**Hand-over after the customer visit: heat-spreader wafer in its own box**

The customer builds high-power radio and laser chips. They want a thin, round heat-spreader wafer, delivered singly in a reusable carrier box. They either bond it whole to a 100 mm device wafer or cut it into tiles that sit between chip and cooler. Today they use alumina, and it runs too hot.

**The wafer**
- It must conduct heat at 100 W/m K or better.
- It must back the middle 94 mm of the device wafer, where the chips are.
- It must drop into their 102 mm chuck pocket, which has no key.
- Their packages are made for tiles 0.5 mm thick.
- Both faces are polished. It is cleaned in hot acid and in alkaline baths before bonding.

**The box**
- Nothing hard may touch the polished faces, and nothing may shed dust on them.
- Goods-in must see the wafer without opening the box.
- It is opened on a clean bench with gloves, by one thumb, with less than 15 N. It must then stay open by itself, with free room above the wafer for a vacuum wand. No part may come loose.
- It must stay shut when the lid is tugged with 40 N anywhere along its edge.
- Closed, it may measure up to 160 × 160 × 60 mm and weigh up to 200 g with the wafer.
- Boxes stand ten high in the store and must not slide off each other.
- It travels by air freight in a sealed clean bag, at −10 to 50 °C.
- It should survive a fall from a bench, 0.75 m, in any attitude.
- Each box is reopened about 50 times.

**Volume and price**

3,000 a year. This is a premium product: a broken wafer costs them far more than a good box. Still, they won't pay for tooling that a simpler layout could avoid.

## Design

## What the brief asks of the wafer and the box

The wafer must fit a 102 mm pocket and back 94 mm of chips. I make it 101 mm across and 0.5 mm thick, with no flat, since the pocket has no key. In silicon carbide (about 3.15 g/cm³) it weighs about 12.5 g.

The load cases are:

- **Drop:** 0.0125 kg × 9.81 × 0.75 m = 92 mJ to take out of the wafer.
- **Tug:** 40 N, which may land wholly on one hinge or one latch. At a corner it pries on the far side of the rim: up to 40 × 136/108 = 50 N on the nearest hinge or latch. A single latch at mid-front would see up to 40 × 136/68 = 80 N if the hinges took none of the twist.
- **Stack:** nine boxes on the lowest, 9 × 0.16 kg × 9.81 = 14 N.

## Which material spreads the heat

Aluminium nitride conducts well, at about 170 W/m K, but alkaline baths attack it. CVD diamond conducts about ten times better than the brief asks, but each disc takes a long growth run in a plasma reactor. Silicon carbide has a handbook value of about 120 W/m K, resists the baths if it holds no free silicon, and takes a polish, so I choose it. The outline also suits a 4 inch CVD diamond wafer, which the box would take unchanged.

## Holding a polished disc without touching it hard

| Option | At the brief's limits | Verdict |
|---|---|---|
| Foam pads | Hide the wafer and can shed cells on it | Out |
| Six spring fingers on the rim | With 5 mm of travel, 92 mJ / 5 mm = 18 N on average, on six points of a brittle edge | Out |
| Two taut clear films | Load spread over the face; wafer visible | Chosen |

The wafer lies at mid-height between two polyurethane films, each stretched to 0.5 N/mm. It pushes each film back by half its thickness, 0.25 mm. With the film's support taken as a circle of 63 mm radius, each face feels 2π × 0.5 × 0.25 / ln(63/50.5) = 3.6 N. The films' pull warps the shells a little, so I count on about 2.7 N, still to be tested. The inside of each dome is 21 mm from the film.

Two 3 mm holes in each film keep the air pressure equal on both its sides during air freight.

## What sets the film's height

If the film simply lay on a glued frame, the frame's height and the glue would both enter the closing gap. Instead the film runs from its frame over a lip on the shell. The lip's crest lies 0.1 mm below the rim, so the 0.2 mm film stands 0.1 mm proud and the two films meet before the rims. The frame's top is 0.35 mm below the crest and cannot hold the box open.

The lip carries about 0.5 N/mm × 118 mm = 59 N on each side. It is therefore low, 3.9 mm, and stands on a 3 mm shoulder. The film's pull also clamps the frame onto it.

The crest slopes by 0.3 mm over 0.7 mm. A wafer that slides sideways runs into a film-lined wedge, not a square wall.

## How large the box should be

At the full 160 mm the same walls would weigh up to (160/136)² × 147 g = 203 g before the wafer, which leaves nothing in hand on the mass limit. I take 136 mm square and 50 mm high.

Latches and hinges sit in bays cut into the rim, so they stand out by only 0.2 and 0.3 mm. The lip steps in behind them, but near the corners, where the round wafer leaves room. So every side has 8.5 mm beside the wafer; behind a single latch at mid-front it would be 4 mm.

## One shell, used twice

A one-piece polypropylene box with a moulded-in hinge saves parts, but it is hazy and less than half as stiff as polystyrene under the films' pull. Polystyrene is clear and stiff, but too brittle to fold. So I separate the jobs: two identical polystyrene shells from one tool, joined by two small polypropylene hinges.

- **Register:** five tapered pips on one half of the rim enter five pockets on the other shell. They gather 0.57 mm, more than the hinges' 0.4 mm of side float.
- **Stacking:** 5.4 mm rings enter 5.7 mm bores in the next box.

## Hinges that fold flat

Each hinge has two forks that snap on flat bars and cannot turn there. A web 0.25 mm thick and 1.9 mm long joins them. Folded by 180° it strains by at most 0.125 × π / 1.4 = 28%, if only the 1.4 mm between its root radii bends. Polypropylene bears that, though it yields at the first fold. The open lid stands on its own rings, level with the base.

With 50 N on one hinge, the web sees 50 / (16 × 0.25) = 13 MPa. The flat polystyrene bar sees at most 25 MPa (50 × 16.4 / 8 over 4.3 × 2.4² / 6), against about 42.

## A latch that a tug does not open

Each latch turns on a 4 mm bar of the base and hooks over the lid's. A tug runs through both bars in line, so it does not turn the latch. The hook wraps 48° past the top of the bar, and its nose must spring 0.7 mm to pass.

The latch's back stands 2.65 mm off that line and is 1.1 mm thick, thinning to 0.96 mm at its ends. At 40 N it bends with about 41 MPa. Direct tension and preload bring that to about 50, against 65 for acetal. A tug at a front corner would overload a single latch at mid-front: at 80 N the bending alone is 82 MPa. So the box has two latches, 80 mm apart like the hinges and opened in turn, with the front pips and pockets between them; each latch sees at most 50 N and about 50 × 50/40 = 63 MPa, which has to be tested.

## Materials and processes

| Piece | No. | Material | Process | What it asks of the shape |
|---|---|---|---|---|
| Wafer | 1 | Silicon carbide ceramic | Oversize disc ground, lapped, polished | Disc, 1.5 × 0.1 mm bevel round one face, both corners R0.15 |
| Shell | 2 | PS, clear | Injection moulding | Draft; bays open under the bars, so no slides |
| Frame | 2 | PS, clear | Injection moulding | Even 2.4 mm wall, lead-in |
| Membrane | 2 | PU film | Stretched, bonded, then die cut | Gap round the frame for the rule |
| Hinge | 2 | PP | Injection moulding | One section; web without draft |
| Latch | 2 | Acetal | Injection moulding | One section along the bar |

One mould makes all 6,000 shells a year. Thermoforming could not make the lip and the bars. The film comes on the roll, and the box needs no screws, pins or metal springs.

## Order of assembly

1. Press a frame over each shell's lip.
2. Stretch film over it, bond it and trim it.
3. Push the hinges and the latches onto the base.
4. Snap the lid into the hinges, leave it open and blow the box clean.
5. Lay in the wafer, close, latch and bag.

## Check against the brief

| Target | Verdict |
|---|---|
| 100 W/m K | To be tested; handbook about 120 |
| Backs 94 mm | Met: the smaller flat face is 98 mm, and 0.5 mm off centre in the pocket it still backs 97 mm |
| 102 mm pocket, 0.5 mm thick | Met: 101 × 0.5 mm |
| Hot acid and alkaline baths | To be tested in the customer's baths; the grade must be sintered without free silicon, which alkalis attack |
| Only soft, clean contact | Met at rest, as only film touches the wafer; to be tested that nothing sheds dust |
| Visible when closed | Met: clear film and a clear 112 mm dome over the 101 mm wafer |
| Thumb under 15 N | To be tested at each latch, estimate 7 N; missed for the lid, which needs a hand |
| Stays open, nothing loose | Met for the lid: 180°, on its own feet, with nothing left above the wafer; to be tested that the wafer does not cling to the lid's film and that hinges and latches stay on their bars |
| 40 N tug anywhere | To be tested: at a front corner up to 63 of 65 MPa in the latch beside it |
| 160 × 160 × 60 mm | Met: 136 × 136.5 × 50.2 mm |
| 200 g | Met: about 160 g |
| Ten high | Met: rings nest 1.2 mm deep; 14 N on only two of them bends a ring-wide strip of the 2 mm top with 7 × 8.5 / (8 × 2²/6) = 11 MPa, against about 42 |
| −10 to 50 °C, air freight | To be tested, for film tension |
| 0.75 m drop | Missed edgewise, by the sum below; otherwise to be tested |
| 50 openings | To be tested |
| Price, tooling | Not costed; quotes for the four moulds, the cutting rule and the soft rings must be compared with those for a simpler layout |

Weak spots, all still open:

- **Edgewise drop.** At a friction of 0.6 the films hold 2 × 2.7 × 0.6 = 3.2 N, which over 8.5 mm absorbs only 27 of the 92 mJ. The wafer will reach the wedge, and it stays off centre afterwards. Stopping there within 0.7 mm takes at least (92 − 27) mJ / 0.7 mm = 93 N on average, so a soft polyurethane ring must stand inside each lip, behind the film, and brake the wafer over a longer way. The front lip runs like the rear one, which leaves room there; the rings' section has to be worked out and drop-tested.
- **Closing a latch** takes more than opening it: an estimated 13 N, and up to 19 N at the worst tolerances. The brief limits only opening, so the customer must say whether that will do.
- **Film tension** relaxes with time, and a user cannot renew a film. Ageing at 50 °C has to show how long it lasts; may worn boxes come back for new films?
- **The lid needs a hand** on its way over, since it can tip the base. A bench tray that grips the base and reaches under the open lid should free that hand, but a trial must show that a gloved thumb alone can swing the lid over; will the customer keep one at each bench?
- **The box is not airtight.** The bag keeps out fine dust. Solvents craze the shells. The customer has yet to tell us whether boxes stay bagged in the store, and what they are wiped with.
- **Silicon carbide is a semiconductor**, so it does not insulate a chip from its cooler. Do the packages rely on alumina for that? If so, the wafer needs another material, such as CVD diamond.

Not yet in the model that follows:

- Soft rings: no release without them.
- Bench tray: no release until a thumb opens the lid on it and the customer agrees to keep one at each bench, since the brief allows only a thumb.

design.py (build123d, millimetres) builds the pieces and their assembly, and ends with product, the parts list, where each made piece names the folder of its shop programs. Its other words: bodies: what moves as one, the first standing still; joins: how the copies of a body hold; joints: a tree, each at 0 in the pose drawn; after: joints that move first; holds_by: the pair that keeps a setting, or hand, or load; loose: taken away before the rest moves; flexible: thin and springy; stops: copies that meet at the end of a range; followers: pushed along until they touch; order: each copy with the way it comes from, and how far; show: about six seconds of the product at work; flexes: a piece that bends as the hinge; pushed: stays until it is moved on; bends: pressed aside as the other moves; limbs: a latch, tab or flap that bends as part of its piece; carries: the load of its use; yearly: how many are made in a year; spec: the ratings, loads, sizes and flows of such a product; turn: leaves its place by turning.

FILE: design.py
from math import radians, tan

from build123d import *


# Wafer: the 100 mm class, but oversize and without a flat.
WAFER_D, WAFER_T = 101, 0.5
BEVEL_W = 1.5
BEVEL_H, WAFER_EDGE = 0.1, 0.15  # both corners of the rim are rounded

# Shell: one shape is base and lid. Heights count from the rim's face, where the two meet.
BOX, BOX_R, RIM_EDGE = 136, 18, 0.8
HALF_H = 25
WALL, DRAFT, BLEND, ROOT_R = 2, 1, 1, 0.5
LEAN = tan(radians(DRAFT))
PLAY = 0.2  # between mouldings
COLLAR, COLLAR_R, COLLAR_EDGE = 131, 15.5, 2
COLLAR_H, SHOULDER_T = 7, 3  # low and stout, against the film's pull
STEP, STEP_X, STEP_RUN, STEP_R = 4.5, 23, 10, 16  # the collar steps in at the hinges and the latches
DOME, DOME_R, DOME_TAPER, DOME_EDGE = 112, 11, 10, 3
RING_PITCH, RING_H, RING_EDGE = 89, 1.2, 0.3
LARGE_RING, SMALL_RING = (8, 5.7), (5.4, 3.2)  # outside and bore; they nest when boxes are stacked
PIP_L, PIP_W, PIP_INSET, PIP_PITCH, PIP_XS = 4.6, 1.6, 2, 37, (6.5, 19.5)
PIP_H, PIP_TAPER = 0.8, 25
SEAT_H = COLLAR_H - SHOULDER_T
DOME_H = HALF_H - RING_H - COLLAR_H
ON_SEAT = Pos(0, 0, SEAT_H) * Rot(0, 180, 0)  # for what stands on the seat inside the collar and points at the rim

# Four bays in the rim, each with a bar between two cheeks.
HINGE_W, HINGE_PITCH, LATCH_W = 16, 80, 15.5
BAY_W = HINGE_W + 2 * PLAY
CHEEK_T, CHEEK_L, CHEEK_Y = 2, 9, 63.3
CHEEK_H, CHEEK_R = 6.2, 2
BAR_Y = 65
BAR_Z, BAR_ROOT = 3.5, 0.4
LATCH_BAR = 4
LATCH_BAY, HINGE_BAY = 3.4, 4  # from a bar to the flat back of its bay
STOP_H, STOP_T = 8.5, 3  # that back is raised as a stop for the open latch
HINGE_BAR_W, HINGE_BAR_H, HINGE_BAR_R = 4.3, 2.4, 0.5  # flat, so that a leaf cannot turn on it
TIE_T = 1.2  # a shelf ties each hinge bar to the collar, through the fork's mouth
HINGE_XS = (-HINGE_PITCH / 2, HINGE_PITCH / 2)  # the latches lie opposite, at the same x
BAYS = [(x, side) for side in (-1, 1) for x in HINGE_XS]  # x, and front or rear
RECESS_LAND, RECESS_XS = 1.5, (26, 60)  # the rim is recessed beside the bays, between these x
GUSSET_Y, GUSSET_T, GUSSET_XS = 66.4, 1.4, (21, 54)  # a rib braces the cheeks of each latch, between these x
RECESS_H, GUSSET_H = 0.4, 5

# Lip, frame and film. The film is a drumhead: it runs from its frame over a lip of the shell, which bears its pull.
FILM_T = 0.2  # as stretched
VENT_D, VENTS = 3, ((-51, -51), (51, -51))  # two holes keep the air pressure alike on both sides of a film
LIP_INSET, LIP_T = 4.8, 1.8  # at its root
RAMP_W, RAMP_H = 0.7, 0.3  # the crest's slopes: a wafer that slides is braked in a wedge lined with film
FILM_PROUD = 0.1  # over the rim, which the film's pull tips up as far; so the films meet first
LIP_H = SEAT_H - FILM_T + FILM_PROUD  # the crest alone sets the film's height
FRAME_T = 2.4  # it leaves a gap to the collar, for the trimming rule and for a pick
FRAME_GRIP = 0.05  # a side, on the lip; the film's pull then clamps it there
LEAD_IN, GROOVE_R = 0.6, 0.3
FRAME_INSET = LIP_INSET + FRAME_GRIP - FRAME_T
FRAME_H = SEAT_H - FILM_T - WAFER_T / 2  # lower than the crest, so that neither frame nor glue can hold the box open

# Hinge and latch
CLIP_DRAFT = 0.5
BARB, MOUTH_FLARE = 0.35, 25
LEAF_T, LEAF_PLAY = 1.2, 0.1  # a fork's prongs, and their play on the bar's flats
BARB_PLAY = 0.25  # a fork can go this far past where its barbs drop in
WEB_T, WEB_R, WEB_X = 0.25, 0.25, 2.85  # the living hinge, its root radii and how far it lies behind the bars
HINGE_BACK = 3.3  # from the middle of the bar
HINGE_Y = BAR_Y + HINGE_BACK + WEB_T  # the line that the web curls round
LATCH_T, LATCH_R = 1.1, 1  # its wall and root radii
PRELOAD = 0.05  # the hook is drawn this far into the lid's bar; the proud films stretch latch and hinges further
HOOK_WRAP = 48  # degrees past the top of the lid's bar
TAB_H, TAB_T = 4, 1.4  # the finger tab on the hook's crown
LATCH_SWING, LID_SWING = 184, 180


def collar_outline(inset=0):
    """The collar's plan, which the frame and the film follow further in."""
    half = COLLAR / 2
    front = [(STEP_X, -half, STEP_R), (STEP_X + STEP_RUN, STEP - half, STEP_R), (half, STEP - half, COLLAR_R)]
    right = [*front, *[(x, -y, r) for x, y, r in reversed(front)]]
    corners = [*right, *[(-x, y, r) for x, y, r in reversed(right)]]
    with BuildSketch() as outline:
        Polygon(*[(x, y) for x, y, _ in corners], align=None)
        for x, y, r in corners:
            fillet(outline.vertices().sort_by_distance((x, y, 0))[0], r)
        if inset:
            offset(amount=-inset)
    return outline.sketch


def flat_bar(play=0, front=0):
    """A hinge bar's section: rounded at the rear, where the fork bears close to its web, square in front to keep the barbs."""
    with BuildSketch() as section:
        with Locations((-front / 2, 0)):
            Rectangle(HINGE_BAR_W + front, HINGE_BAR_H + play)
        fillet(section.vertices().group_by(Axis.X)[-1], HINGE_BAR_R)
    return section.sketch


def mouth(bar_h, land):
    """The gap through which a bar snaps into a clip: straight as far as x = land, then flared."""
    throat = bar_h / 2 - BARB
    side = [(0, throat), (land, throat), (land + WALL, throat + WALL * tan(radians(MOUTH_FLARE)))]
    with BuildSketch() as gap:
        Polygon(*[(x, -y) for x, y in side], *reversed(side), align=None)
    return gap.sketch


def pips(side, play=0):
    """Five ovals along the right (1) or left (-1) half of the rim."""
    edge = BOX / 2 - PIP_INSET
    with BuildSketch() as ovals:
        with Locations(*[Pos(side * x, -edge) for x in PIP_XS],
                       *[Location((side * edge, k * PIP_PITCH, 0), 90) for k in (-1, 0, 1)]):
            SlotOverall(PIP_L + 2 * play, PIP_W + 2 * play)
    return ovals.sketch


def lip():
    """The rib inside the frame, standing on a foot that lies in the shell's shoulder. z = 0 is the frame's seat."""
    with BuildPart() as rib:
        extrude(collar_outline(LIP_INSET), LIP_H, taper=DRAFT)
        extrude(collar_outline(), -2 * WALL)
        fillet(rib.faces().filter_by(Plane.XY).sort_by(Axis.Z)[1].inner_wires().edges(), ROOT_R)
        with BuildSketch(Plane.XY.offset(LIP_H).reverse()):
            add(collar_outline(LIP_INSET + LIP_T - LIP_H * LEAN), rotation=180)
        extrude(amount=LIP_H + 2 * WALL, taper=DRAFT, mode=Mode.SUBTRACT)
        crest = rib.faces().sort_by(Axis.Z)[-1]
        chamfer(crest.edges(), RAMP_W, RAMP_H, reference=crest)
    return rib.part


def shell_room():
    """The hollow of a shell: the frame's groove, the dome, and the pockets for the other shell's pips."""
    with BuildPart() as room:
        extrude(collar_outline(WALL), SEAT_H, taper=DRAFT)
        fillet(room.edges().group_by(Axis.Z)[-1], GROOVE_R)
        with BuildSketch(Plane.XY.offset(SEAT_H)):
            wall = WALL - SHOULDER_T * tan(radians(DOME_TAPER))
            RectangleRounded(DOME - 2 * wall, DOME - 2 * wall, DOME_R - wall)
        extrude(amount=SHOULDER_T + DOME_H - WALL, taper=DOME_TAPER)
        fillet(room.edges().group_by(Axis.Z)[-1], DOME_EDGE - WALL)
        fillet(room.faces().filter_by(Plane.XY).sort_by(Axis.Z)[-2].inner_wires().edges(), BLEND + WALL)
        add(ON_SEAT * lip(), mode=Mode.SUBTRACT)
        extrude(pips(-1, PLAY), PIP_H + PLAY, taper=PIP_TAPER)
    return room.part


def wafer_section():
    r = WAFER_D / 2
    with BuildSketch() as section:
        Polygon((0, 0), (r, 0), (r, WAFER_T - BEVEL_H), (r - BEVEL_W, WAFER_T), (0, WAFER_T), align=None)
        fillet(section.vertices().group_by(Axis.X)[-1], WAFER_EDGE)
    return section.sketch


def make_wafer():
    with BuildPart() as wafer:
        revolve(Plane.XZ * wafer_section())
    return wafer.part


def make_shell():
    with BuildPart() as shell:
        # Rim, and its recesses beside the bays
        with BuildSketch():
            RectangleRounded(BOX, BOX, BOX_R)
        extrude(amount=WALL, taper=DRAFT)
        fillet(shell.edges().group_by(Axis.Z)[-1], RIM_EDGE)
        with BuildSketch(Plane.XY.offset(WALL)):
            Rectangle(2 * RECESS_XS[1], BOX)
            Rectangle(2 * RECESS_XS[0], 2 * BOX, mode=Mode.SUBTRACT)
            RectangleRounded(BOX - 2 * RECESS_LAND, BOX - 2 * RECESS_LAND, BOX_R - RECESS_LAND, mode=Mode.INTERSECT)
        extrude(amount=-RECESS_H, mode=Mode.SUBTRACT)
        # Cheeks and gussets
        with BuildSketch():
            with Locations(*[(x, side * CHEEK_Y) for x, side in BAYS]):
                Rectangle(BAY_W + 2 * CHEEK_T, CHEEK_L)
        extrude(amount=CHEEK_H, taper=DRAFT)
        fillet(shell.edges().group_by(Axis.Z)[-1].filter_by(Axis.X), CHEEK_R)
        with BuildSketch(Plane.XZ.offset(GUSSET_Y)):
            inner, outer = GUSSET_XS
            cheeks = BAY_W / 2 + CHEEK_T
            Polygon((inner, 0), (outer, 0), (outer, WALL), (HINGE_XS[1] + cheeks, GUSSET_H),
                    (HINGE_XS[1] - cheeks, GUSSET_H), (inner, WALL), align=None)
            mirror(about=Plane.YZ)
        extrude(amount=GUSSET_T / 2, both=True)
        # Collar and dome
        with BuildPart() as collar:
            extrude(collar_outline(), COLLAR_H, taper=DRAFT)
            fillet(collar.edges().group_by(Axis.Z)[-1], COLLAR_EDGE)
        with BuildSketch(Plane.XY.offset(COLLAR_H)):
            RectangleRounded(DOME, DOME, DOME_R)
        extrude(amount=DOME_H, taper=DOME_TAPER)
        fillet(shell.edges().group_by(Axis.Z)[-1], DOME_EDGE)
        fillet(shell.faces().filter_by(Plane.XY).sort_by(Axis.Z)[-2].inner_wires().edges(), BLEND)
        # The latches' stops, which meet them far from their bars, and the bays
        with BuildSketch():
            with Locations(*[(x, LATCH_BAY - BAR_Y) for x in HINGE_XS]):
                Rectangle(BAY_W + CHEEK_T, STOP_T, align=(Align.CENTER, Align.MIN))
        extrude(amount=STOP_H, taper=DRAFT)
        for x, side in BAYS:
            back = BAR_Y - (HINGE_BAY if side > 0 else LATCH_BAY)
            with BuildSketch(Plane.YZ.offset(x)):
                with Locations((side * (back + CHEEK_L / 2), 0)):
                    Trapezoid(CHEEK_L + 2 * COLLAR_H * LEAN, COLLAR_H, 90 + DRAFT, align=(Align.CENTER, Align.MIN))
            extrude(amount=BAY_W / 2, both=True, mode=Mode.SUBTRACT)
        # Bars, rounded into the cheeks
        with BuildSketch(*[Plane.YZ.offset(x) for x in HINGE_XS]):
            with Locations((-BAR_Y, BAR_Z)):
                Circle(LATCH_BAR / 2)
        with BuildSketch(*[Plane.YZ.offset(x) for x in HINGE_XS]):
            with Locations((BAR_Y, BAR_Z)):
                add(flat_bar())
        extrude(amount=(BAY_W + CHEEK_T) / 2, both=True)
        fillet(shell.edges(Select.NEW), BAR_ROOT)
        # Shelves; under them the collar's draft is turned round, for the core
        with BuildSketch(*[Plane.YZ.offset(x) for x in HINGE_XS]):
            back, low, high = BAR_Y - HINGE_BAY, BAR_Z - TIE_T / 2, BAR_Z + TIE_T / 2
            Polygon((back - WALL / 2, 0), (back, 0), (back + low * LEAN, low), (BAR_Y, low), (BAR_Y, high),
                    (back - WALL / 2, high), align=None)
        extrude(amount=(BAY_W + CHEEK_T) / 2, both=True)
        add(shell_room(), mode=Mode.SUBTRACT)
        # Stacking rings, large and small on opposite diagonals
        with BuildSketch(Plane.XY.offset(COLLAR_H + DOME_H)):
            for side, (d, bore) in ((1, LARGE_RING), (-1, SMALL_RING)):
                with Locations(*[(k * side * RING_PITCH / 2, k * RING_PITCH / 2) for k in (1, -1)]):
                    Circle(d / 2)
                    Circle(bore / 2, mode=Mode.SUBTRACT)
        extrude(amount=RING_H)
        fillet(shell.edges().group_by(Axis.Z)[-1], RING_EDGE)
        # Pips, which lead the halves into register
        extrude(pips(1), -PIP_H, taper=PIP_TAPER)
    return shell.part


def frame_window():
    with BuildPart() as window:
        extrude(collar_outline(FRAME_INSET + FRAME_T), FRAME_H, taper=DRAFT)
        extrude(collar_outline(FRAME_INSET + FRAME_T - LEAD_IN), 2 * LEAD_IN, taper=45)
    return window.part


def make_frame():
    """A hoop that stands on the shell's seat, round the lip, and anchors the film on its top face."""
    with BuildPart() as frame:
        extrude(collar_outline(FRAME_INSET), FRAME_H, taper=DRAFT)
        add(frame_window(), mode=Mode.SUBTRACT)
    return frame.part


def film_outline():
    return collar_outline(FRAME_INSET + FRAME_H * LEAN)  # the edge of the frame's top face


def make_membrane():
    """Gloss film without slip wax, which clings to the wafer. It is glued to its seated frame as an uncut web at 0.5 N/mm,
    and trimmed afterwards. The lips hold the two films together and the wafer parts them: each presses on it with 2.7 N."""
    with BuildPart() as membrane:
        extrude(film_outline(), FILM_T)
        with Locations(*VENTS):
            Hole(VENT_D / 2)
    return membrane.part


def make_hinge():
    """Two forked leaves and the web between them. The origin is midway between the bars, z along them."""
    leaf = HINGE_BAR_H + LEAF_PLAY + 2 * LEAF_T
    span = 2 * BAR_Z - LEAF_PLAY
    with BuildPart() as hinge:
        with BuildSketch(Pos(0, span / 2)) as section:
            Rectangle(2 * HINGE_BACK, leaf)
            fillet(section.vertices().sort_by_distance((leaf, leaf, 0))[0], HINGE_BAR_R + LEAF_T)
            add(flat_bar(LEAF_PLAY, BARB_PLAY), mode=Mode.SUBTRACT)
            add(mouth(HINGE_BAR_H, HINGE_BACK - 2 * BARB), rotation=180, mode=Mode.SUBTRACT)
        extrude(amount=HINGE_W / 2)
        draft(hinge.faces().sort_by(Axis.Z)[1:-1], Plane.XY, CLIP_DRAFT)
        mirror(about=Plane.XY)
        mirror(about=Plane.XZ)
        # The web has no draft, so that it is of one thickness from end to end
        with BuildSketch():
            with Locations((WEB_X, 0)):
                Rectangle(WEB_T + 2 * WEB_R, span - leaf + LEAF_T)
                with GridLocations(WEB_T + LEAF_T, 0, 2, 1):
                    RectangleRounded(LEAF_T, span - leaf - LEAF_PLAY, WEB_R, mode=Mode.SUBTRACT)
        extrude(amount=HINGE_W / 2, both=True)
    return hinge.part


def make_latch():
    """An eye below, a hook and finger tab above. The origin is midway between the bars, z along them."""
    bore = (LATCH_BAR + PLAY) / 2
    middle = bore + LATCH_T / 2
    eye_y = PLAY / 2 - BAR_Z
    hook_y = -eye_y - PRELOAD
    crown = hook_y + bore + LATCH_T
    with BuildPart() as latch:
        with BuildSketch() as section:
            with Locations((0, eye_y)):
                Circle(bore + LATCH_T)
                Circle(bore, mode=Mode.SUBTRACT)
                add(mouth(LATCH_BAR, LATCH_BAR / 2), mode=Mode.SUBTRACT)
            with BuildLine(mode=Mode.PRIVATE):
                hook = CenterArc((0, hook_y), middle, 90 - HOOK_WRAP, 90 + HOOK_WRAP)
            SlotArc(hook, LATCH_T)
            with Locations((-middle, eye_y)):
                Rectangle(LATCH_T, hook_y - eye_y, align=(Align.CENTER, Align.MIN))
            with Locations((-TAB_T / 2, crown + (TAB_H - LATCH_T) / 2)):
                SlotOverall(TAB_H + LATCH_T, TAB_T, rotation=90)
            for notch in ((-bore, eye_y + middle, 0), (-TAB_T, crown, 0), (0, crown, 0)):
                fillet(section.vertices().sort_by_distance(notch)[0], LATCH_R)
        extrude(amount=LATCH_W / 2)
        draft(latch.faces().sort_by(Axis.Z)[1:-1], Plane.XY, CLIP_DRAFT)
        mirror(about=Plane.XY)
    return latch.part


if __name__ == "__main__":
    shell, frame, membrane, hinge, latch = make_shell(), make_frame(), make_membrane(), make_hinge(), make_latch()
    upper = Pos(0, 0, HALF_H)
    lower = upper * Rot(0, 180, 0)
    along_bar = Plane.YZ.location
    assembly = Compound(children=[
        lower * shell,  # Shell-1
        upper * shell,  # Shell-2
        lower * ON_SEAT * frame,  # Frame-1
        upper * ON_SEAT * frame,  # Frame-2
        # Between frame and wafer each film truly rises over its lip and meets the other; here it runs flat through the crest
        lower * Pos(0, 0, WAFER_T / 2) * membrane,  # Membrane-1
        upper * Pos(0, 0, WAFER_T / 2) * membrane,  # Membrane-2
        upper * Pos(0, 0, -WAFER_T / 2) * make_wafer(),  # Wafer-1
        *[Pos(x, BAR_Y, HALF_H) * along_bar * hinge for x in HINGE_XS],  # Hinge
        *[Pos(x, -BAR_Y, HALF_H) * along_bar * latch for x in HINGE_XS],  # Latch
    ])

product = {
    "name": "4 inch CVD diamond wafer in a membrane box",
    "yearly": 3000,
    "pieces": {
        "Wafer": {"folder": "wafer", "material": "ceramic SiC", "finish": "#16181b polished ceramic"},
        "Shell": {"folder": "shell", "material": "PS", "finish": "clear"},
        "Frame": {"folder": "frame", "material": "PS", "finish": "clear"},
        "Membrane": {"folder": "membrane", "material": "rubber PU", "finish": "clear", "flexible": True},
        "Hinge": {"folder": "hinge", "material": "PP", "finish": "#dddcd4 plastic", "flexible": True},
        "Latch": {"folder": "latch", "material": "acetal (POM)", "finish": "#3c50b8 plastic", "flexible": True},
    },
    "bodies": {"base": ["Shell-1", "Frame-1", "Membrane-1", "Hinge-1", "Hinge-2"],
               "lid": ["Shell-2", "Frame-2", "Membrane-2"], "latch": ["Latch-1"], "second latch": ["Latch-2"],
               "wafer": ["Wafer-1"]},
    "joins": [["Frame-1", "Shell-1", "press"], ["Frame-2", "Shell-2", "press"],
              ["Membrane-1", "Frame-1", "glue"], ["Membrane-2", "Frame-2", "glue"],
              ["Hinge-1", "Shell-1", "snap"], ["Hinge-1", "Shell-2", "snap"], ["Hinge-2", "Shell-1", "snap"]],
    "joints": [
        {"name": "latch", "type": "hinge", "on": "base", "moves": "latch", "at": [HINGE_XS[0], -BAR_Y, HALF_H - BAR_Z],
         "axis": [1, 0, 0], "range": [0, LATCH_SWING], "holds_by": ["Latch-1", "Shell-2"]},
        {"name": "second latch", "type": "hinge", "on": "base", "moves": "second latch",
         "at": [HINGE_XS[1], -BAR_Y, HALF_H - BAR_Z],
         "axis": [1, 0, 0], "range": [0, LATCH_SWING], "holds_by": ["Latch-2", "Shell-2"]},
        # The lid rests shut, or open on its own feet; between them the hand carries it and steadies the base.
        {"name": "lid", "type": "hinge", "on": "base", "moves": "lid", "at": [0, HINGE_Y, HALF_H],
         "axis": [-1, 0, 0], "range": [0, LID_SWING], "after": {"latch": 90, "second latch": 90},
         "flexes": "Hinge-1", "holds_by": "hand"},
        # The wafer has no guide: a vacuum wand lifts it away
        {"name": "wafer", "type": "slide", "on": "base", "moves": "wafer", "at": [0, 0, HALF_H],
         "axis": [0, 0, 1], "range": [0, 150], "after": {"latch": 90, "second latch": 90, "lid": 90}, "loose": True},
    ],
    "limbs": [{"name": "second leaf", "of": "Hinge-2", "box": [[-HINGE_W, 0, -HINGE_W], [HINGE_W, HINGE_W, HINGE_W]],
               "at": [HINGE_XS[1], HINGE_Y, HALF_H], "axis": [-1, 0, 0], "range": [0, LID_SWING]}],
    "followers": [{"joint": "second leaf", "between": ["second leaf", "Shell-2"], "pushed": True}],
    "stops": [{"joint": "lid", "at": 0, "between": ["Shell-2", "Shell-1"]},
              {"joint": "latch", "at": 0, "between": ["Latch-1", "Shell-2"]},
              {"joint": "latch", "at": LATCH_SWING, "between": ["Latch-1", "Shell-1"]},
              {"joint": "second latch", "at": 0, "between": ["Latch-2", "Shell-2"]},
              {"joint": "second latch", "at": LATCH_SWING, "between": ["Latch-2", "Shell-1"]}],
    "bends": [["Latch-1", "Shell-2"], ["Latch-2", "Shell-2"], ["Membrane-1", "Shell-1"], ["Membrane-2", "Shell-2"]],
    "order": [
        {"put": ["Shell-1"]},
        {"put": ["Frame-1"], "from": [0, 0, 1], "travel": 20},
        {"put": ["Membrane-1"], "from": [0, 0, 1], "travel": 10},  # glued taut, then trimmed
        {"group": "lid", "steps": [{"put": ["Shell-2"]}, {"put": ["Frame-2"], "from": [0, 0, -1], "travel": 20},
                                   {"put": ["Membrane-2"], "from": [0, 0, -1], "travel": 10}]},
        {"put": ["Hinge-1", "Hinge-2"], "from": [0, 1, 0], "travel": 15},
        {"put": ["Latch-1", "Latch-2"], "from": [0, -1, 0], "travel": 15},
        # The lid is snapped into the hinges and lies open. The wafer goes into the finished box, which is then swung shut.
        {"put": ["Wafer-1"], "from": [0, 0, 1], "travel": 20},
        {"put": ["@lid"], "turn": {"at": [0, HINGE_Y, HALF_H], "axis": [-1, 0, 0], "angle": 90}, "from": [0, 0, 1], "travel": 30},
    ],
    "show": [{"move": {"latch": 110}, "seconds": 0.7}, {"move": {"second latch": 110}, "seconds": 0.7},
             {"move": {"lid": 90}, "seconds": 1.3},
             {"move": {"wafer": 40}, "seconds": 1}, {"move": {"wafer": 0}, "seconds": 1},
             {"move": {"lid": 0}, "seconds": 1.3}, {"move": {"latch": 0}, "seconds": 0.7},
             {"move": {"second latch": 0}, "seconds": 0.7}],
    "carries": [{"on": ["Shell-2"], "newtons": 15}],  # nine boxes stacked on it
    "spec": {"size": [BOX, BOX, 2 * HALF_H], "grams": 160, "wafer": 100, "range_c": [-10, 50],
             "mates": [["Wafer-1", "wafer 100"]],
             "loads": [{"joint": "latch", "newtons": 20}, {"joint": "second latch", "newtons": 20}, {"joint": "lid", "newtons": 50}]},
}
